We want a pair of half-rim eyeglasses for adults who wear prescription glasses all day: a frame across the top of each lens, nothing visible below. Opticians keep telling us that the slim frames they stock either pinch or slide. Plan on 40,000 a year in one size, in brown, at a middle price. Cost matters, but it shouldn't feel cheap. With clear display lenses in, I want it under 30 g.

It has to suit heads 140 to 155 mm wide at the ears, eyes 60 to 70 mm apart, and ears whose tops sit about 100 mm behind the lenses. People take glasses off with one hand, which tugs each temple end outward with up to 0.8 N, and they fold them five times a day for three years. Folded, they go in our standard case, 160 x 60 x 45 mm inside. Someone will also lean a finger on the bridge while the glasses stand open on a table. Call that 5 N, and it mustn't leave a bend.

They live on skin, with sweat and sun cream, so no rust and no nickel rash. The optician has to fit prescription lenses with the edging machines already in the shop, adjust the frame to the nose and ears by hand, and find worn parts in the usual supply catalogues.

# The design

**What the face and the table ask**

The ears set the temples. The range of 15 mm in head width has to be taken up without the grip changing much. The eyes set the lenses: with lens middles about 72 mm apart, eyes 60 to 70 mm apart look through points 1 to 6 mm inboard of the middle.

Two loads size the front. A 5 N finger on the bridge is carried by the lower edges of the lenses, about 40 mm to each side, so the bridge sees 2.5 N x 40 mm = 100 N·mm. A temple end tugged outward with 0.8 N acts about 145 mm behind the bridge, so it bends the front with about 116 N·mm.

**Holding a lens that has no lower rim**

One way is to drill each lens and screw it on. Every prescription lens would then need accurately placed holes. The other is a nylon cord in a groove, which an optician's edger already cuts 0.6 mm wide and 0.4 mm deep. I take the cord.

The rim covers the top of the lens and about half of each side. A bought figure-eight nylon strip sits in a dovetail slot in the rim, and its other lobe enters the lens groove. The 0.55 mm cord runs under the lens and laces through two 0.7 mm holes at each rim end. The sharp turns hold it without a knot. Cut 2% short, it pulls the lens up against the strip and stands only 0.13 mm out of its groove.

**Lenses and the weight limit**

Each lens is about 54 by 32 mm and 1.9 mm thick, curved to a radius of 116 mm. In acrylic it weighs 1,500 mm² x 1.9 mm x 1.19 mg/mm³ = 3.4 g. Glass would weigh about 7.1 g, and the pair would take the 25 g frame past 32 g. Display lenses are therefore acrylic.

**A front of hard wire**

The rim is stainless spring steel wire, 2.0 by 1.3 mm. The bridge is 1.8 by 2.3 mm wire of the same steel, arched to a 30 mm radius. Under the finger load its worst corner sees less than 120 MPa. The rim beside the joint sees about 80 N·mm over 0.43 mm³, or 190 MPa. Hard wire yields several times higher.

That margin depends on the wire staying hard, so bridge and end pieces are laser welded. Each butts on the outer edge of the rim and laps 0.8 mm over its front, which gives the weld two faces.

**Gripping a 140 mm head and a 155 mm head alike**

A plain hinge set for the narrow head would have to bend each temple 7.5 mm for the wide one. With a 1.2 mm strip and a stiff front, that takes about 4 N at each ear. That is a pinch, so the hinge is sprung.

Each hinge block houses a coil spring of 0.45 mm wire, pressed from 7.7 to 6.3 mm. At an estimated 8 N/mm it draws the block onto the end piece with 11 N. When the temple is pushed past open, the block rocks on a corner 2.2 mm outboard of the screw. The return moment is 11 x 2.2 = 24 N·mm, or 0.27 N at an ear 90 mm back.

At rest the temples stand about 132 mm apart at the ears. A 155 mm head opens each hinge by about 7 degrees, and a stop in the fork ends the travel at 12.

The same spring works the folding. The inner corner of the fork lifts the block 0.37 mm on the way round, so the temple snaps open or shut. The slider has 0.2 mm in reserve for wear.

**What the optician bends**

The pad arms are 1 mm annealed 316 stainless wire, soft enough to set by hand. Nickel silver would bend a little more easily, but only its plating and lacquer would keep the nickel off the skin. Each carries a small box for a stock screw-in silicone pad, which rocks 17 degrees each way to lie flat on the nose. The temples are 304 strip, narrowing to a 1.8 mm high core that runs on through the ear bend. Stock acetate tips push on warm, and the core keeps the shape that they are given.

**Processes at 40,000 a year**

- The rim is wound as a plain channel, its lips are rolled last, and it is drilled in a jig. That asks for one section and tangent arcs.
- The bridge is bent from flat wire and its ends are milled.
- End pieces, hinge blocks, sliders and pad boxes are metal injection moulded. The volume pays for the moulds, and these shapes would take many cuts from bar. The block's bore has draft for its core pin.
- Block, slider and pad box each serve both sides, which saves three moulds.
- Temples are blanked from strip and bowed, pad arms are wire formed, hinge springs are coiled, and the brass keepers are turned.
- Lenses are moulded as one blank for both sides, then edged and grooved.

Screws, nose pads, tips, liner strip and cord are bought from optical suppliers.

**Order of assembly**

Hot work comes first: weld the front, braze on the pad arms and boxes, and braze a hinge block to each temple. Then polish, plate and bake on the brown lacquer, with threads and hinge faces masked. Slide in the liners, lace the cords and swing in the lenses while a ribbon draws each cord into its groove. Screw in the pads. Put keeper and spring on each slider, upset its end, grease it, push it into the block and stake it. Push on the warm tips. Last, set each lug in its fork and drive the hinge screw from below.

**Check against the brief**

The model that follows doesn't yet have the spring hinge asked for below, and it can't be released without it.

- Under 30 g: met, 25 g with display lenses.
- Heads 140 to 155 mm: met for width with the hinge as drawn, to be checked again with the catalogue hinge. The temples stand about 132 mm apart at rest and 169 mm at the stop. Whether so light a grip keeps the frame from sliding is to be tested.
- Eyes 60 to 70 mm apart: met. They look through points 1 to 6 mm inboard of the lens middles, at least 19 mm from the nose edge.
- Ears about 100 mm back: met. The ear bend starts about 103 mm behind the lenses and can be reset warm.
- Case: met. Folded, the glasses are about 138 mm wide, 33 mm high and 30 mm deep. The first temple folds 86 degrees and the second, lying on it, 83.
- 5 N on the bridge: to be tested. The wire has ample margin; the welds need proof. Pressed straight down, the frame tips forward before it carries 5 N, as described below.
- 0.8 N tug at each temple end: to be tested. By estimate the bridge sees about 110 MPa, and the rim beside it is twisted to about half of its first yield. The hinge screw is the place to watch, because the flex stop acts less than 2 mm from it.
- Five folds a day for three years, about 5,500 cycles: to be tested, like the tug, on the catalogue hinge.
- Sweat, sun cream and nickel: to be tested. The optician's pliers can crack the plating and lacquer on the pad arms, but the 316 stainless beneath hardly releases nickel.
- Optician's machines and hand adjustment: met. The groove is the usual 0.6 by 0.4 mm, the pad arms are 1 mm annealed wire, and the tips are reset warm.
- Worn parts from catalogues: met for pads, tips, liner, cord and screws; missed for the spring hinge, whose parts are our own and are staked into the block. It must give way to a catalogue spring hinge with an exchangeable cartridge, in stainless steel and not the common nickel silver; grip, snap and flex stop then have to be worked out again, and the block may grow thicker.
- Middle price: not costed.

Three weak spots stay open and have to be put to the buyer. A 5 N push on the middle of one lens twists the slotted rim to about two thirds of its first yield, by estimate; a heavier rim would show. The temples snap open or shut and don't stay halfway. And a press straight down on the bridge, not toward the lens edges, tips so light a frame forward at about 2 N, short of the 5 N in the brief. Unless the buyer allows that, the bridge must move back, nearer above the lower lens edges.

design.py (build123d, millimetres) builds the pieces and their assembly, and ends with product, the parts list, where each made piece names the folder of its shop programs. Its other words: bodies: what moves as one, the first standing still; joins: how the copies of a body hold; joints: a tree, each at 0 in the pose drawn; holds_by: the pair that keeps a setting, or hand, or load; stops: copies that meet at the end of a range; followers: pushed along until they touch; springs: their two ends; order: each copy with the way it comes from, and how far; show: about six seconds of the product at work; slack: loose by nature, but captive; in_place: wound, tied or threaded where it sits; carries: the load of its use; yearly: how many are made in a year; spec: the ratings, loads, sizes and flows of such a product; turn: leaves its place by turning.

FILE: design.py
"""Handed pieces are drawn for the wearer's right (+x) and mirrored."""
from functools import cache
from math import asin, degrees, radians

from build123d import *


RIGHT, LEFT = 1, -1
HAND = {RIGHT: "Right", LEFT: "Left"}

# Lens: origin in its middle, x toward the temple, y up, z toward the eye
LENS_X, LENS_Z, TILT, WRAP = 36.2, 15.25, 9, 7
LENS_CURVE, LENS_T = 116, 1.9  # 4.5 dioptres
LENS_CENTRE = Vector(0, 0, LENS_CURVE)
LENS_SHAPE = [  # corner, its radius, radius of the side that follows it
    ((-26.6, 14), 7, 125), ((26.4, 13.5), 6.5, 45), ((22.5, -14.1), 6, 130), ((-20.5, -13.1), 10, 38)]
GROOVE_W, GROOVE_DEEP = 0.6, 0.4  # the optician's standard nylon groove

# Rim, liner and cord
RIM_W, RIM_T, RIM_EDGE = 2, 1.3, 0.3
RIM_ENDS = (-26, -3.3), (27, -0.4)
RIM_GAP = 0.1  # the liner keeps the lens off the metal
RIM_OUT = RIM_GAP + RIM_T
SLOT_MOUTH, SLOT_W, SLOT_DEEP, SLOT_CORNER = 0.4, 0.9, 0.45, 0.1  # a dovetail, whose lips trap the liner
RIM_WALL = 0.75
LOBE_W, LOBE_T, LINER_NECK = 0.68, 0.28, 0.32
CORD_D, CORD_HOLE = 0.55, 0.7
CORD_HOLES, CORD_TAIL, LINER_END = (1.2, 2.8), 4.3, 4.6  # from each end of the rim
CORD_GRIP = 0.02  # squeeze of the stretched cord on the lens
RIM_LAP, SEAT_GAP = 0.8, 0.02  # bridge and end pieces butt on the rim's outer edge and lap over its front

# Bridge: origin at its crown
BRIDGE_Y, BRIDGE_Z, BRIDGE_LEAN = 2.1, 24.5, 35
BRIDGE_W, BRIDGE_EDGE, BRIDGE_R = 1.8, 0.5, 30
BRIDGE_T = 2.3  # fore and aft
BRIDGE_SEAT = 11.9  # along the rim from its nose end

# Spectacle screws: thread, pitch, length, head diameter, head height, clearance hole
HINGE_SCREW = 1.4, 0.3, 3, 2, 0.8, 1.5  # M1.4 x 3, from below
PAD_SCREW = 1.2, 0.25, 3, 1.8, 0.7, 1.3  # M1.2 x 3

# End piece and hinge block: origin on the screw, x outward, y forward
HINGE_X, HINGE_Y, HINGE_Z, SPLAY = 66.2, -12.8, 24.2, 6
FOLD, FOLD_ON_TOP = 86.3, 83  # the first temple folds onto the far lens, the second onto the first
FLEX = 12  # sprung travel past open
KNUCKLE, HINGE_OUT = 1.5, 2.5
CAM_R, HEEL_R = 0.6, 0.3  # the corners that lift the block as the temple folds and flexes
END_H, END_EDGE = 4, 0.25
END_OUTER, END_OUTER_R = [(HINGE_OUT, 0.8), (1.1, 7.6), (-3.5, 9.8)], 4
END_INNER, END_INNER_R = [(-4.5, 6.9), (0, 6.2), (0, 0)], 2.5
FORK_W, FORK_AHEAD = 1.1, 1.4
HEAD_POCKET, HEAD_SUNK = 2.1, 0.8
BLOCK_L, BLOCK_IN, BLOCK_FULL, BLOCK_BLEND = 21, 1.3, 6.5, 30
BLOCK_THIN = 0.4  # the wedge ends in a land
STAKE_AT, STAKE_W, STAKE_DEEP = 4.6, 0.9, 0.5  # behind the screw
OIL_AT, OIL_D = 8, 0.6

# Spring cartridge in the block: lengths run rearward from the screw
BORE_X, BORE_D, BORE_DRAFT, MOUTH = 0.85, 2.4, 0.25, 2.45
BORE_WALL = 0.4
LUG_R, LUG_T, LUG_HEEL = 1.25, 1.04, 1.65
LUG_HOLE = HINGE_SCREW[-1]  # the spring takes up its play
GUIDE, GUIDE_AT = 2.4, 2.1  # square, so that the temple can't twist
STEM_D, STEM_HEAD, STEM_HEAD_T = 1.25, 2.2, 0.4
KEEPER_D, KEEPER_HOLE, KEEPER_L = 2.35, 1.35, 1.2
SPRING_D, SPRING_WIRE, SPRING_COILS, SPRING_FREE, SPRING_L = 2.25, 0.45, 9, 7.7, 6.3  # 11 N fitted, 15 N at full flex
STAKE_CLEAR = 0.05  # between stake and slider
TAKE_UP, LIFT = 0.2, 0.5  # the slider's reserve for wear, and its travel outward
KEEPER_AT = STAKE_AT + STAKE_W / 2
SPRING_AT = KEEPER_AT + KEEPER_L
STEM_END = SPRING_AT + SPRING_L
BORE_END = STEM_END + STEM_HEAD_T + 1.5 * TAKE_UP

# Temple and tip: lengths run from the front face of the hinge block
TEMPLE_L, TEMPLE_T, TEMPLE_H, TEMPLE_REAR_H = 140 - KNUCKLE, 1.2, 4, 3.6
TEMPLE_IN = HINGE_OUT - TEMPLE_T
TEMPLE_AT = 12.5
BOW_R, BOW = 160, 11
EAR_AT, EAR_R, EAR_DROP, TURN_IN_R, TURN_IN = 89, 35, 35, 64, 18
TIP_AT, TIP_EDGE, TIP_FRONT_R, TIP_END_R = 59.5, 1.3, 0.6, 1.2
TIP_ROWS = [(TIP_AT, 3.2, 5.2), (97, 3.2, 4.8), (134.5, 3.4, 6), (TEMPLE_L, 3.1, 4.4)]  # length, thickness, height
CORE_H, CORE_NECK, CORE_L = 1.8, (60.5, 63.5), 135.5
TIP_GRIP = 0.06  # its bore is so much thinner than the core
TEMPLE_ROWS = [(TEMPLE_AT, TEMPLE_H), (BLOCK_L, TEMPLE_H), (CORE_NECK[0], TEMPLE_REAR_H), (CORE_NECK[1], CORE_H), (CORE_L, CORE_H)]

# Nose pad: origin on its screw, x away from the nose, y along the pad, z to the rear
PAD_X, PAD_Y, PAD_Z, PAD_ANGLES = 11.1, -6.7, 15.8, (73, 9, 29)
PAD_L, PAD_T, PAD_CROWN, PAD_EDGE, PAD_BACK = 13, 2.1, 1, 0.55, 2
PAD_W = 7
COLLAR, COLLAR_GAP = (3, 2.3, 0.8), 0.1  # length, width, corner; clear of the box, so that the pad floats
PLATE_L, PLATE_W, PLATE_T, PLATE_AT = 7.5, 3.5, 0.6, 2.9
PLATE_PLANE = Plane.YZ.offset(-PLATE_AT)
EYE_R, EYE_T, EYE_NECK, EYE_HOLE = 1.1, 0.9, 1.8, 1.6  # loose on its screw
POCKET_R, POCKET_W = EYE_R + 0.15, EYE_T + 0.3
BOX_D, BOX_L, BOX_EDGE = 3.2, 3, 0.4
BOX_TOP = POCKET_W / 2 + 0.55  # a thin cheek under the head leaves the far one a full thread
PAD_ROCK = round(degrees(asin(2 * POCKET_R / BOX_D) - asin(EYE_NECK / BOX_D)), 1)
ARM_D, ARM_R, ARM_RISE = 1, 1.5, 3.9
ARM_ON_BOX = -1  # on the solid, far cheek
ARM_FOOT = 2, 6.6  # along the rim from its nose end

BRIDGE_PLACE = Location((0, BRIDGE_Y, BRIDGE_Z), (90 - BRIDGE_LEAN, 0, 0))


def place(side, x, y, z, rx=0, ry=0, rz=0):
    return Location((side * x, y, z), (rx, side * ry, side * rz))


def lens_place(side=RIGHT):
    return place(side, LENS_X, 0, LENS_Z, 90 - TILT, -WRAP)


def hinge_place(side=RIGHT):
    return place(side, HINGE_X, HINGE_Y, HINGE_Z, rz=SPLAY)


def block_place(side=RIGHT):
    """The left block and slider are the right ones, turned over."""
    return hinge_place(side) * Rot(Y=180 * (side == LEFT))


def pad_place(side=RIGHT):
    """The left pad and box are the right ones, turned end for end."""
    return place(side, PAD_X, PAD_Y, PAD_Z, *PAD_ANGLES) * Rot(Z=180 * (side == LEFT))


def handed(shape, side):
    return shape if side == RIGHT else shape.mirror(Plane.YZ)


@cache
def lens_edge(keep):
    """The arcs of the lens's edge, clockwise on its sphere: Keep.TOP under the rim, Keep.BOTTOM under the cord."""
    with BuildSketch() as shape:
        with BuildLine():
            for (start, _, radius), (end, _, _) in zip(LENS_SHAPE, LENS_SHAPE[1:] + LENS_SHAPE[:1]):
                RadiusArc(start, end, radius)
        make_face()
        for corner, radius, _ in LENS_SHAPE:
            fillet(shape.vertices().sort_by_distance(corner)[0], radius)
        nose, temple = map(Vector, RIM_ENDS)
        split(bisect_by=Plane(nose, z_dir=Vector(0, 0, 1).cross(temple - nose)), keep=keep)
    pole, arcs = LENS_CENTRE * 2, []
    for edge in shape.edges().filter_by(GeomType.CIRCLE):
        rays = [edge @ u - pole for u in (0, 0.5, 1)]
        points = [pole + ray * (pole.length / ray.length) ** 2 for ray in rays]  # on the sphere, still tangent arcs
        arcs.append(Edge.make_three_point_arc(*(points if points[0].cross(points[2]).Z < 0 else points[::-1])))
    return sorted(arcs, key=lambda arc: (arc @ 0.5).X, reverse=keep == Keep.BOTTOM)


def across(path, u):
    """The plane across the lens's edge: x out of the lens, y toward the eye."""
    return Plane(path @ u, x_dir=(LENS_CENTRE - path @ u).cross(path % u), z_dir=path % u)


def beside(arc, out):
    """The arc that runs so far outside one of the lens's edge."""
    return Edge.make_three_point_arc(*[across(arc, u).from_local_coords((out, 0)) for u in (0, 0.5, 1)])


def on_rim(length):
    """The plane across the rim, so far from its nose end."""
    path = Wire(lens_edge(Keep.TOP))
    return across(path, length / path.length)


def rim_ends():
    """At each end of the rim: x out of the lens, y along the rim."""
    ends = across(lens_edge(Keep.TOP)[0], 0), across(lens_edge(Keep.TOP)[-1], 1)
    return [Plane(end.origin, end.x_dir, end.y_dir * sign) for end, sign in zip(ends, (-1, 1))]


def wound(section, arcs):
    with BuildPart() as strip:
        for arc in arcs:
            revolve(across(arc, 0) * section, Axis(arc.arc_center, arc.normal()), degrees(arc.length / arc.radius))
    return strip.part


def round_wire(path, diameter):
    with BuildPart() as wire:
        with BuildSketch(Plane(path @ 0, z_dir=path % 0)):
            Circle(diameter / 2)
        sweep(path=path)
    return wire.part


def make_rim(side, lips=True):
    """Grooved wire, wound to the top of the lens, with two cord holes at each end."""
    floor = RIM_GAP + SLOT_DEEP
    with BuildSketch() as wire:
        with Locations((RIM_GAP, 0)):
            Rectangle(RIM_T, RIM_W, align=(Align.MIN, Align.CENTER))
        fillet(wire.vertices().group_by(Axis.X)[-1], RIM_EDGE)
        if lips:
            Polygon((RIM_GAP, -SLOT_MOUTH / 2), (floor, -SLOT_W / 2), (floor, SLOT_W / 2), (RIM_GAP, SLOT_MOUTH / 2),
                    align=None, mode=Mode.SUBTRACT)
            fillet(wire.vertices().group_by(Axis.X)[1], SLOT_CORNER)
        else:
            Rectangle(2 * (RIM_OUT - RIM_WALL), RIM_W - 2 * RIM_WALL, mode=Mode.SUBTRACT)
    with BuildPart() as rim:
        add(wound(wire.sketch, lens_edge(Keep.TOP)))
        with Locations(*rim_ends()), Locations(*[(0, y) for y in CORD_HOLES]):
            Cylinder(CORD_HOLE / 2, 4 * RIM_T, rotation=(0, 90, 0), mode=Mode.SUBTRACT)
    return handed(rim.part, side)


def make_lens(side):
    """Display lens of even thickness, grooved all round."""
    with BuildSketch() as edging:
        Rectangle(LENS_T, 2 * LENS_T, align=(Align.MIN, Align.CENTER))
        Rectangle(2 * GROOVE_DEEP, GROOVE_W)
    with BuildPart() as lens:
        with Locations(LENS_CENTRE):
            Sphere(LENS_CURVE + LENS_T / 2, rotation=(90, 0, 0))
            Sphere(LENS_CURVE - LENS_T / 2, rotation=(90, 0, 0), mode=Mode.SUBTRACT)
        add(wound(edging.sketch, lens_edge(Keep.TOP) + lens_edge(Keep.BOTTOM)), mode=Mode.SUBTRACT)
    return handed(lens.solids().sort_by(SortBy.VOLUME)[0], side)


def make_liner(side):
    # Figure-eight strip: one lobe behind the rim's lips, the other in the lens groove
    with BuildSketch() as section:
        with Locations((RIM_GAP + SLOT_DEEP - LOBE_T / 2, 0)):
            SlotOverall(LOBE_W, LOBE_T, rotation=90)
            Rectangle(SLOT_DEEP, LINER_NECK, align=(Align.MAX, Align.CENTER))
        with Locations((CORD_D / 2 - GROOVE_DEEP, 0)):
            Circle(CORD_D / 2)
    first, *middle, last = lens_edge(Keep.TOP)
    arcs = [first.trim(LINER_END / first.length, 1), *middle, last.trim(0, 1 - LINER_END / last.length)]
    return handed(wound(section.sketch, arcs), side)


def make_cord(side):
    # Stretched along the lower groove; at each end out through one hole and back through the next
    inside, outside = CORD_D / 2 - GROOVE_DEEP - CORD_GRIP, RIM_OUT + CORD_D / 2
    lower, upper = CORD_HOLES
    with BuildLine() as lacing:
        FilletPolyline((inside, 0), (inside, lower), (outside, lower), (outside, upper), (inside, upper),
                       (inside, CORD_TAIL), radius=CORD_HOLE / 2)
    run = [beside(arc, inside) for arc in lens_edge(Keep.BOTTOM)]
    path = Wire(run + [end * edge for end in rim_ends() for edge in lacing.edges()])
    return handed(round_wire(path, CORD_D), side)


def rim_seat():
    """The room that bridge and end piece leave for the rim, in the plane across it."""
    with BuildSketch() as seat:
        with Locations((RIM_OUT + SEAT_GAP, -RIM_W / 2 - SEAT_GAP)):
            Rectangle(2 * RIM_W, 2 * RIM_W, align=(Align.MAX, Align.MIN))
        with Locations((RIM_OUT - RIM_LAP, 0)):
            Rectangle(2 * RIM_W, 4 * RIM_W, align=(Align.MAX, Align.CENTER))
    return seat.sketch


def bridge_seat():
    """The plane across the right rim, in the frame of the bridge."""
    return Plane(BRIDGE_PLACE.inverse() * lens_place() * on_rim(BRIDGE_SEAT).location)


def make_bridge():
    """Arched wire, each end rebated to its rim."""
    with BuildPart() as bridge:
        with BuildSketch(Plane.YZ):
            RectangleRounded(BRIDGE_W, BRIDGE_T, BRIDGE_EDGE)
        revolve(axis=Axis((0, -BRIDGE_R, 0), (0, 0, -1)), revolution_arc=20)
        extrude(bridge_seat() * rim_seat(), 2 * BRIDGE_W, both=True, mode=Mode.SUBTRACT)
        mirror(about=Plane.YZ)
    return bridge.part


def fork_slot():
    """Room for the lug. Its outer wall is slanted, and stops the lug's heel at full flex."""
    with BuildPart() as slot:
        with BuildSketch() as plan:
            with Locations(Rot(Z=FLEX) * Pos(LUG_HEEL, 0)):
                Rectangle(4 * KNUCKLE, 4 * KNUCKLE, align=(Align.MAX, Align.CENTER))
            with Locations((0, (FORK_AHEAD - KNUCKLE) / 2)):
                Rectangle(2 * HINGE_OUT, FORK_AHEAD + KNUCKLE, mode=Mode.INTERSECT)
            fillet(plan.vertices().sort_by_distance((LUG_HEEL, FORK_AHEAD))[0], LUG_R)
        extrude(amount=FORK_W / 2, both=True)
    return slot.part


def make_end_piece(side, drilled=True):
    """Bracket from the rim to the hinge fork. The square prongs are the cam that snaps the temple open and shut."""
    thread, *_, clear = HINGE_SCREW
    with BuildPart() as end:
        with BuildSketch() as plan:
            with BuildLine():
                Polyline(END_INNER[-1], (-KNUCKLE, 0), (-KNUCKLE, -KNUCKLE), (HINGE_OUT, -KNUCKLE), END_OUTER[0])
                FilletPolyline(*END_OUTER, radius=END_OUTER_R)
                Line(END_OUTER[-1], END_INNER[0])
                FilletPolyline(*END_INNER, radius=END_INNER_R)
            make_face()
            Circle(KNUCKLE)
            for corner, radius in ((END_INNER[-1][0], KNUCKLE), KNUCKLE), ((-KNUCKLE, -KNUCKLE), CAM_R), ((HINGE_OUT, -KNUCKLE), HEEL_R):
                fillet(plan.vertices().sort_by_distance(corner)[0], radius)
        extrude(amount=END_H / 2, both=True)
        fillet(end.edges().filter_by(Plane.XY), END_EDGE)
        add(hinge_place().inverse() * lens_place() * wound(rim_seat(), lens_edge(Keep.TOP)[-2:]), mode=Mode.SUBTRACT)
        add(fork_slot(), mode=Mode.SUBTRACT)
        with Locations((0, 0, -END_H / 2)):
            Cylinder(HEAD_POCKET / 2, 2 * HEAD_SUNK, mode=Mode.SUBTRACT)
            if drilled:
                Cylinder(clear / 2, END_H, mode=Mode.SUBTRACT)
                Hole(thread / 2)
    return handed(end.part, side)


def on_bore(behind):
    """The plane across the spring's bore, so far behind the screw: x outward, y up, z to the rear."""
    return Plane((BORE_X, -behind, 0), x_dir=(1, 0, 0), z_dir=(0, -1, 0))


def block_bore():
    with BuildPart() as bore:
        with BuildSketch(on_bore(KEEPER_AT)):
            Rectangle(MOUTH, MOUTH)
        extrude(amount=-KEEPER_AT)
        with BuildSketch(on_bore(KEEPER_AT)):
            Circle(BORE_D / 2)
        extrude(amount=BORE_END - KEEPER_AT, taper=BORE_DRAFT)
    return bore.part


def make_hinge_block(staked=True):
    """Spring housing at the front of either temple. A stake in its inner wall holds the keeper, and a hole drains and oils it."""
    front, step, rear = -KNUCKLE, -KNUCKLE - TEMPLE_AT, -KNUCKLE - BLOCK_L
    inner = [(-BLOCK_IN, front), (-BLOCK_IN, -BLOCK_FULL), (BORE_X - BORE_D / 2 - BORE_WALL, -BORE_END), (TEMPLE_IN - BLOCK_THIN, rear)]
    with BuildPart() as block:
        with BuildSketch():
            with BuildLine():
                FilletPolyline(*inner, radius=BLOCK_BLEND)
                Polyline(inner[-1], (TEMPLE_IN, rear), (TEMPLE_IN, step), (HINGE_OUT, step), (HINGE_OUT, front), inner[0])
            make_face()
        extrude(amount=TEMPLE_H / 2, both=True)
        fillet(block.edges().filter_by(Plane.XY).filter_by(lambda e: e.center().X < BORE_X and e.center().Y < front - END_EDGE), END_EDGE)
        add(block_bore(), mode=Mode.SUBTRACT)
        with BuildSketch(Plane.YZ), Locations((-OIL_AT, 0)):
            Circle(OIL_D / 2)
        extrude(amount=-BLOCK_IN, mode=Mode.SUBTRACT)
        if staked:
            for x, mode in (-BLOCK_IN, Mode.SUBTRACT), (BORE_X - MOUTH / 2, Mode.ADD):
                with BuildSketch(Plane.YZ.offset(x)), Locations((-STAKE_AT, 0)):
                    RectangleRounded(STAKE_W, STAKE_W, STAKE_W / 3)
                extrude(amount=STAKE_DEEP, mode=mode)
    return block.part


def make_slider(headed=True, drilled=True):
    # The lug on the screw, a square guide and the spring's stem, whose end is upset into a head
    inner = BORE_X - GUIDE / 2
    with BuildPart() as slider:
        with BuildSketch():
            Circle(LUG_R)
            Polygon((inner, 0), (inner, -GUIDE_AT), (LUG_HEEL, -GUIDE_AT), (LUG_HEEL, -GUIDE_AT / 2), (LUG_R, 0), align=None)
        extrude(amount=LUG_T / 2, both=True)
        with BuildSketch(on_bore(GUIDE_AT)):
            RectangleRounded(GUIDE, GUIDE, END_EDGE)
        extrude(amount=KEEPER_AT - TAKE_UP - GUIDE_AT)
        with Locations((inner, -KEEPER_AT)):  # room for the stake
            Box(2 * (STAKE_DEEP + STAKE_CLEAR), 2 * (STAKE_W + 2 * TAKE_UP), MOUTH, mode=Mode.SUBTRACT)
        with BuildSketch(on_bore(GUIDE_AT)):
            Circle(STEM_D / 2)
        extrude(amount=STEM_END - GUIDE_AT)
        with BuildSketch(on_bore(STEM_END)):
            Circle((STEM_HEAD if headed else STEM_D) / 2)
        extrude(amount=STEM_HEAD_T * (1 if headed else (STEM_HEAD / STEM_D) ** 2))
        if drilled:
            Hole(LUG_HOLE / 2)
    return slider.part


def make_sleeve(outside, inside, length):
    with BuildPart() as sleeve:
        Cylinder(outside / 2, length, align=(Align.CENTER, Align.CENTER, Align.MIN))
        Hole(inside / 2)
    return sleeve.part


def make_keeper():
    # Bush round the stem: the spring presses it on the block's stake
    return make_sleeve(KEEPER_D, KEEPER_HOLE, KEEPER_L)


def make_spring():
    # Between keeper and head, it draws the block onto the cam
    return make_sleeve(SPRING_D, SPRING_D - 2 * SPRING_WIRE, SPRING_L)


@cache
def temple_lines():
    """The temple's middle line from above, and its centre line in the flat blank."""
    with BuildLine() as plan:
        seat = PolarLine((TEMPLE_IN + TEMPLE_T / 2, -KNUCKLE), BLOCK_L, -90)
        bow = JernArc(seat @ 1, seat % 1, BOW_R, -BOW)
        run = PolarLine(bow @ 1, EAR_AT - BLOCK_L - bow.length, direction=bow % 1)
        turn = JernArc(run @ 1, run % 1, TURN_IN_R, -TURN_IN)
        PolarLine(turn @ 1, TEMPLE_L - EAR_AT - turn.length, direction=turn % 1)
    with BuildLine() as flat:
        Line((0, 0), (EAR_AT, 0))
        ear = JernArc((EAR_AT, 0), (1, 0), EAR_R, -EAR_DROP)
        PolarLine(ear @ 1, TEMPLE_L - EAR_AT - ear.length, -EAR_DROP)
    return plan.wire(), flat.wire()


def on_temple(length):
    """The plane across the temple, so far behind the block's face: x outward, y up."""
    plan, flat = temple_lines()
    point, slope = flat @ (length / TEMPLE_L), flat % (length / TEMPLE_L)
    u, up = point.X / TEMPLE_L, Vector(0, 0, 1)
    return Plane(plan @ u + up * point.Y, x_dir=up.cross(plan % u), z_dir=plan % u * slope.X + up * slope.Y)


def stations(rows, start, end, count):
    """Evenly spaced planes across the temple, each with its sizes, straight between the rows."""
    for length in [start + (end - start) * k / count for k in range(count + 1)]:
        a, b = next(pair for pair in zip(rows, rows[1:]) if round(length, 6) <= pair[1][0])
        yield on_temple(length), [low + (high - low) * (length - a[0]) / (b[0] - a[0]) for low, high in zip(a[1:], b[1:])]


@cache
def make_temple(side, thickness=TEMPLE_T):
    """Bowed strip that narrows to a core, which runs on through the ear bend."""
    bend_ends = [BLOCK_L + BOW_R * radians(BOW), EAR_AT, EAR_AT + EAR_R * radians(EAR_DROP)]
    marks = sorted([row[0] for row in TEMPLE_ROWS] + bend_ends)
    with BuildPart() as temple:
        for start, end in zip(marks, marks[1:]):
            for plane, (height,) in stations(TEMPLE_ROWS, start, end, 6):
                with BuildSketch(plane):
                    Rectangle(thickness, height)
            loft()
    return handed(temple.part, side)


@cache
def tip_body():
    with BuildPart() as body:
        for plane, size in stations(TIP_ROWS, TIP_AT, TEMPLE_L, 20):
            with BuildSketch(plane):
                RectangleRounded(*size, TIP_EDGE)
        loft()
        for length, radius in (TEMPLE_L, TIP_END_R), (TIP_AT, TIP_FRONT_R):
            fillet(body.faces().sort_by_distance(on_temple(length).origin)[0].edges(), radius)
    return body.part


def make_tip(side):
    """Push-on sleeve, sold straight, as it lies on the core. Warmed, it pulls off again."""
    with BuildPart() as tip:
        add(tip_body())
        add(make_temple(RIGHT, TEMPLE_T - TIP_GRIP), mode=Mode.SUBTRACT)
    return handed(tip.part, side)


def arm_path():
    """Up the back of the rim, over, and down onto the box; in the frame of the lens."""
    foot = [on_rim(length).from_local_coords((RIM_OUT - RIM_T / 2, (RIM_W + ARM_D) / 2)) for length in ARM_FOOT]
    box = Plane(lens_place().inverse() * pad_place())
    neck = [box.from_local_coords((0, y, ARM_ON_BOX)) for y in (ARM_RISE, BOX_D / 2)]
    return FilletPolyline(*foot, *neck, radius=ARM_R).wire()


def make_pad_arm(side):
    return handed(round_wire(arm_path(), ARM_D), side)


def box_pocket():
    with BuildPart() as pocket:
        with BuildSketch():
            SlotCenterPoint((-BOX_D / 2, 0), (0, 0), 2 * POCKET_R)
        extrude(amount=POCKET_W / 2, both=True)
    return pocket.part

def make_pad_box(drilled=True):
    """The lips of its pocket stop the pad's rocking."""
    thread, *_, clear = PAD_SCREW
    with BuildPart() as box:
        with Locations((0, 0, BOX_TOP - BOX_L / 2)):
            Cylinder(BOX_D / 2, BOX_L)
        fillet(box.edges().filter_by(GeomType.CIRCLE), BOX_EDGE)
        add(box_pocket(), mode=Mode.SUBTRACT)
        if drilled:
            Hole(thread / 2)
            Cylinder(clear / 2, BOX_L, align=(Align.CENTER, Align.CENTER, Align.MIN), mode=Mode.SUBTRACT)
    return box.part

def make_pad_core():
    with BuildPart() as core:
        with BuildSketch(PLATE_PLANE):
            Ellipse(PLATE_L / 2, PLATE_W / 2)
        extrude(amount=PLATE_T / 2, both=True)
        with BuildSketch():
            Circle(EYE_R)
            Rectangle(PLATE_AT, EYE_NECK, align=(Align.MAX, Align.CENTER))
        extrude(amount=EYE_T / 2, both=True)
        Hole(EYE_HOLE / 2)
    return core.part


def make_pad():
    """Stock screw-in pad: an oval cushion, domed toward the nose, with a collar round the lug behind."""
    face = -PAD_BACK - PAD_T
    with BuildPart() as pad:
        with BuildSketch() as profile:
            with BuildLine():
                back = Polyline((face, 0), (-PAD_BACK, 0), (-PAD_BACK, PAD_W / 2), (face + PAD_CROWN, PAD_W / 2))
                TangentArc(back @ 0, back @ 1, tangent=(0, 1))
            make_face()
            fillet(profile.vertices().group_by(Axis.Y)[-1], PAD_EDGE)
        revolve(axis=Axis.X)
        scale(by=(1, PAD_L / PAD_W, 1), about=(0, 0, 0))
        with BuildSketch(PLATE_PLANE):
            RectangleRounded(*COLLAR)
        extrude(amount=PLATE_AT - BOX_D / 2 - COLLAR_GAP)
        add(make_pad_core(), mode=Mode.SUBTRACT)
    return pad.part


def make_screw(thread, pitch, length, head, high, _):
    with BuildPart() as screw:
        Cylinder(head / 2, high, align=(Align.CENTER, Align.CENTER, Align.MIN))
        fillet(screw.edges().group_by(Axis.Z)[-1], high * 0.35)
        with Locations((0, 0, high)):
            Box(2 * head, thread / 4, high, mode=Mode.SUBTRACT)
        Cylinder(thread / 2, length, align=(Align.CENTER, Align.CENTER, Align.MAX))
        chamfer(screw.edges().group_by(Axis.Z)[0], pitch * 0.6)
    return screw.part


if __name__ == "__main__":
    block, box, core, pad = make_hinge_block(), make_pad_box(), make_pad_core(), make_pad()
    slider, keeper, spring = make_slider(), make_keeper(), make_spring()
    hinge_screw, pad_screw = make_screw(*HINGE_SCREW), make_screw(*PAD_SCREW)
    from_below = Location((0, 0, HEAD_SUNK - END_H / 2), (180, 0, 0))
    assembly = Compound(children=[
        BRIDGE_PLACE * make_bridge(),  # Bridge-1
        lens_place(RIGHT) * make_rim(RIGHT),  # Right rim-1
        lens_place(LEFT) * make_rim(LEFT),  # Left rim-1
        lens_place(RIGHT) * make_lens(RIGHT),  # Right lens-1
        lens_place(LEFT) * make_lens(LEFT),  # Left lens-1
        lens_place(RIGHT) * make_liner(RIGHT),  # Right liner-1
        lens_place(LEFT) * make_liner(LEFT),  # Left liner-1
        lens_place(RIGHT) * make_cord(RIGHT),  # Right cord-1
        lens_place(LEFT) * make_cord(LEFT),  # Left cord-1
        lens_place(RIGHT) * make_pad_arm(RIGHT),  # Right pad arm-1
        lens_place(LEFT) * make_pad_arm(LEFT),  # Left pad arm-1
        hinge_place(RIGHT) * make_end_piece(RIGHT),  # Right end piece-1
        hinge_place(LEFT) * make_end_piece(LEFT),  # Left end piece-1
        hinge_place(RIGHT) * make_temple(RIGHT),  # Right temple-1
        hinge_place(LEFT) * make_temple(LEFT),  # Left temple-1
        hinge_place(RIGHT) * make_tip(RIGHT),  # Right tip-1
        hinge_place(LEFT) * make_tip(LEFT),  # Left tip-1
        *[block_place(side) * block for side in HAND],  # Hinge block
        *[block_place(side) * slider for side in HAND],  # Hinge slider
        *[block_place(side) * on_bore(KEEPER_AT).location * keeper for side in HAND],  # Hinge keeper
        *[block_place(side) * on_bore(SPRING_AT).location * spring for side in HAND],  # Hinge spring
        *[hinge_place(side) * from_below * hinge_screw for side in HAND],  # Hinge screw
        *[pad_place(side) * box for side in HAND],  # Pad box
        *[pad_place(side) * core for side in HAND],  # Pad core
        *[pad_place(side) * pad for side in HAND],  # Nose pad
        *[pad_place(side) * Pos(Z=BOX_TOP) * pad_screw for side in HAND],  # Pad screw
    ])

BROWN = "#4a3a34 paint"


def made(name, material, finish, **more):
    return {name: {"folder": name.lower().replace(" ", "_"), "material": material, "finish": finish, **more}}


def made_pair(name, material, finish):
    return made(f"Right {name}", material, finish) | made(f"Left {name}", material, finish)


def bought(name, material, finish, grams):
    return {"bought": name, "material": material, "finish": finish, "grams": grams}


def flexible_pair(name, *part):
    return {f"{hand} {name}": bought(*part) | {"flexible": True} for hand in HAND.values()}


def bought_screw(finish, grams, thread, pitch, length, head, *_):
    return {"bought": f"spectacle screw M{thread} x {length}, head {head}, slotted, stainless, with nylon locking patch",
            "material": "stainless steel 304", "finish": finish, "grams": grams,
            "threads": [{"male": True, "d": thread, "pitch": pitch, "from": [0, 0, 0], "to": [0, 0, -length]}]}


def way(location, *direction):
    return Plane(location).from_local_coords(direction) - location.position


def each(rows):
    """The rows for the right side (copies 1), then for the left (copies 2)."""
    return [row for n, (side, hand) in enumerate(HAND.items(), 1) for row in rows(hand, n, side)]


def behind_screw(side, length):
    return (block_place(side) * on_bore(length).location).position


BROW, TAIL = lens_edge(Keep.TOP)[2] @ 0.5, on_temple(TEMPLE_L).z_dir
STOCK_PAD = f"screw-in nose pad {PAD_L} mm, oval, silicone on a metal core"

product = {
    "name": "Half-rim eyeglasses",
    "yearly": 40000,
    "pieces": {
        **made("Bridge", "stainless spring steel 301", BROWN),
        **made_pair("rim", "stainless spring steel 301", BROWN),
        **made_pair("pad arm", "stainless steel 316", BROWN),  # annealed wire, for the optician to bend
        **made_pair("end piece", "stainless steel 316", BROWN),
        **made_pair("temple", "stainless steel 304", BROWN),
        **made_pair("lens", "acrylic", "clear"),
        **made("Hinge block", "stainless steel 316", BROWN, set=True),
        **made("Hinge slider", "stainless steel 316", "stainless steel", set=True),
        **made("Hinge keeper", "brass C360", "brass"),
        **made("Hinge spring", "stainless spring steel 301", "stainless steel"),
        **made("Pad box", "stainless steel 316", BROWN),
        "Nose pad": bought(STOCK_PAD, "silicone", "#cfb27a plastic", 0.12),  # translucent
        "Pad core": bought(STOCK_PAD, "stainless steel 316", "stainless steel", 0.13),
        **flexible_pair("tip", f"push-on acetate temple tip {TEMPLE_L - TIP_AT:g} mm, tortoiseshell, for a flat core {TEMPLE_T} x {CORE_H}",
                        "acetate", "#30170e plastic", 1.36),
        **flexible_pair("liner", "figure-eight nylon liner strip 1 mm, from the reel", "PA6", "clear", 0.04),
        **flexible_pair("cord", f"nylon monofilament cord {CORD_D} mm, from the reel, cut 2% short", "PA6", "clear", 0.02),
        "Hinge screw": bought_screw(BROWN, 0.046, *HINGE_SCREW),  # sold in the frame's colour
        "Pad screw": bought_screw("stainless steel", 0.033, *PAD_SCREW),
    },
    "bodies": {"front": ["Bridge-1"], **dict(each(lambda hand, n, side: [
        (f"{hand} slider", [f"Hinge slider-{n}"]),
        (f"{hand} temple", [f"{hand} temple-1", f"{hand} tip-1", f"Hinge block-{n}", f"Hinge keeper-{n}", f"Hinge spring-{n}"]),
        (f"{hand} pad", [f"Nose pad-{n}", f"Pad core-{n}"])]))},
    "joins": each(lambda hand, n, side: [  # weld: by laser, which leaves the rim hard; solder: resistance brazed with silver filler
        ["Bridge-1", f"{hand} rim-1", "weld"],
        [f"{hand} end piece-1", f"{hand} rim-1", "weld"],
        [f"{hand} pad arm-1", f"{hand} rim-1", "solder"],
        [f"Pad box-{n}", f"{hand} pad arm-1", "solder"],
        [f"Hinge block-{n}", f"{hand} temple-1", "solder"],
        [f"Hinge block-{n}", f"Hinge keeper-{n}", "stake"],
        [f"{hand} tip-1", f"{hand} temple-1", "press"],
        [f"{hand} cord-1", f"{hand} rim-1", "tie"],  # no knot: the kinks through the holes hold it
        [f"{hand} cord-1", f"{hand} lens-1", "tie"]]),  # a sling under the lens, held by its own stretch
    "joints": each(lambda hand, n, side: [
        {"name": f"{hand} fold", "type": "hinge", "on": "front", "moves": f"{hand} slider", "at": hinge_place(side).position,
         "axis": [0, 0, -side], "range": [-FLEX, FOLD], "holds_by": [f"{hand} end piece-1", f"Hinge block-{n}"]},
        {"name": f"{hand} lift", "type": "slide", "on": f"{hand} slider", "moves": f"{hand} temple", "at": behind_screw(side, GUIDE_AT),
         "axis": way(hinge_place(side), 0, -1, 0), "range": [-TAKE_UP, LIFT]},
        {"name": f"{hand} rock", "type": "hinge", "on": "front", "moves": f"{hand} pad", "at": pad_place(side).position,
         "axis": way(pad_place(side), 0, 0, side), "range": [-PAD_ROCK, PAD_ROCK], "slack": True}]),
    "followers": each(lambda hand, n, side: [
        {"joint": f"{hand} lift", "between": [f"Hinge block-{n}", f"{hand} end piece-1"], "toward": -1}]),
    "springs": each(lambda hand, n, side: [
        {"copy": f"Hinge spring-{n}", "from": [f"{hand} temple", behind_screw(side, SPRING_AT)],
         "to": [f"{hand} slider", behind_screw(side, STEM_END)]}]),
    "stops": each(lambda hand, n, side: [
        {"joint": f"{hand} fold", "at": -FLEX, "between": [f"Hinge slider-{n}", f"{hand} end piece-1"]},
        {"joint": f"{hand} fold", "at": FOLD, "between": [f"{hand} tip-1", f"{HAND[-side]} lens-1"]},
        *[{"joint": f"{hand} rock", "at": end, "between": [f"Pad core-{n}", f"Pad box-{n}"]} for end in (-PAD_ROCK, PAD_ROCK)]]),
    "order": [
        {"put": ["Bridge-1"]},
        *each(lambda hand, n, side: [
            {"put": [f"{hand} rim-1"], "from": [side, -1, 0], "travel": 10},
            {"put": [f"{hand} end piece-1"], "from": [side, 0, 0], "travel": 10},
            {"put": [f"{hand} pad arm-1"], "from": [0, -1, 0], "travel": 10},
            {"put": [f"Pad box-{n}"], "from": [0, -1, -1], "travel": 10}]),
        *each(lambda hand, n, side: [
            {"put": [f"{hand} liner-1"], "in_place": "threaded"},  # slid in along the slot, after the front is lacquered
            {"put": [f"{hand} cord-1"], "in_place": "threaded"},
            # Hooked on the liner and swung in, while a ribbon draws the cord into its groove
            {"put": [f"{hand} lens-1"], "from": way(lens_place(side), 0, -1, -1), "travel": 15,
             "turn": {"at": (lens_place(side) * Pos(0, BROW.Y, BROW.Z)).position, "axis": way(lens_place(side), 1, 0, 0), "angle": 15}},
            {"put": [f"Nose pad-{n}", f"Pad core-{n}"], "path": [way(pad_place(side), -3, 0, 0), way(pad_place(side), 0, 0, 15)]},
            {"put": [f"Pad screw-{n}"], "from": way(pad_place(side), 0, 0, 1), "travel": 10}]),
        *each(lambda hand, n, side: [
            {"group": f"{hand} cartridge", "steps": [
                {"put": [f"Hinge slider-{n}"]},
                *[{"put": [f"Hinge {piece}-{n}"], "from": way(hinge_place(side), 0, -1, 0), "travel": 12} for piece in ("keeper", "spring")]]},
            {"group": f"{hand} temple", "steps": [
                {"put": [f"{hand} temple-1"]},
                {"put": [f"Hinge block-{n}"], "from": [-side, 0, 0], "travel": 10},
                {"put": [f"@{hand} cartridge"], "from": way(hinge_place(side), 0, 1, 0), "travel": 15},  # greased
                {"put": [f"{hand} tip-1"], "from": way(hinge_place(side), side * TAIL.X, TAIL.Y, TAIL.Z), "travel": 80}]},
            {"put": [f"@{hand} temple"], "from": way(hinge_place(side), 0, -1, 0), "travel": 15},
            {"put": [f"Hinge screw-{n}"], "from": [0, 0, -1], "travel": 10}])],
    "show": [
        {"move": {"Left fold": -FLEX, "Right fold": -FLEX}, "seconds": 0.7},
        {"move": {"Left fold": 0, "Right fold": 0}, "seconds": 0.5},
        {"move": {"Left fold": FOLD}, "seconds": 1},
        {"move": {"Right fold": FOLD_ON_TOP}, "seconds": 1},
        {"move": {"Right fold": 0}, "seconds": 1},
        {"move": {"Left fold": 0}, "seconds": 1},
        {"move": {"Right rock": PAD_ROCK, "Left rock": PAD_ROCK}, "seconds": 0.4},
        {"move": {"Right rock": 0, "Left rock": 0}, "seconds": 0.4}],
    # A finger on the bridge, toward where the lenses stand; straight down, 2 N rocks the light frame forward
    "carries": [{"on": ["Bridge-1"], "newtons": 5, "way": [0, -0.2, -1]}],
    "spec": {"size": [144, 148, 33], "grams": 25, "loads": [
        {"on": "Bridge-1", "newtons": 5, "way": [0, 0, -1]},  # a finger on the bridge
        *each(lambda hand, n, side: [
            {"joint": f"{hand} fold", "newtons": 0.5},  # folding, over the cam
            {"on": f"{hand} tip-1", "newtons": 0.8, "way": [side, 0, 0]}])]},  # pulled wide, against the flex stop
}
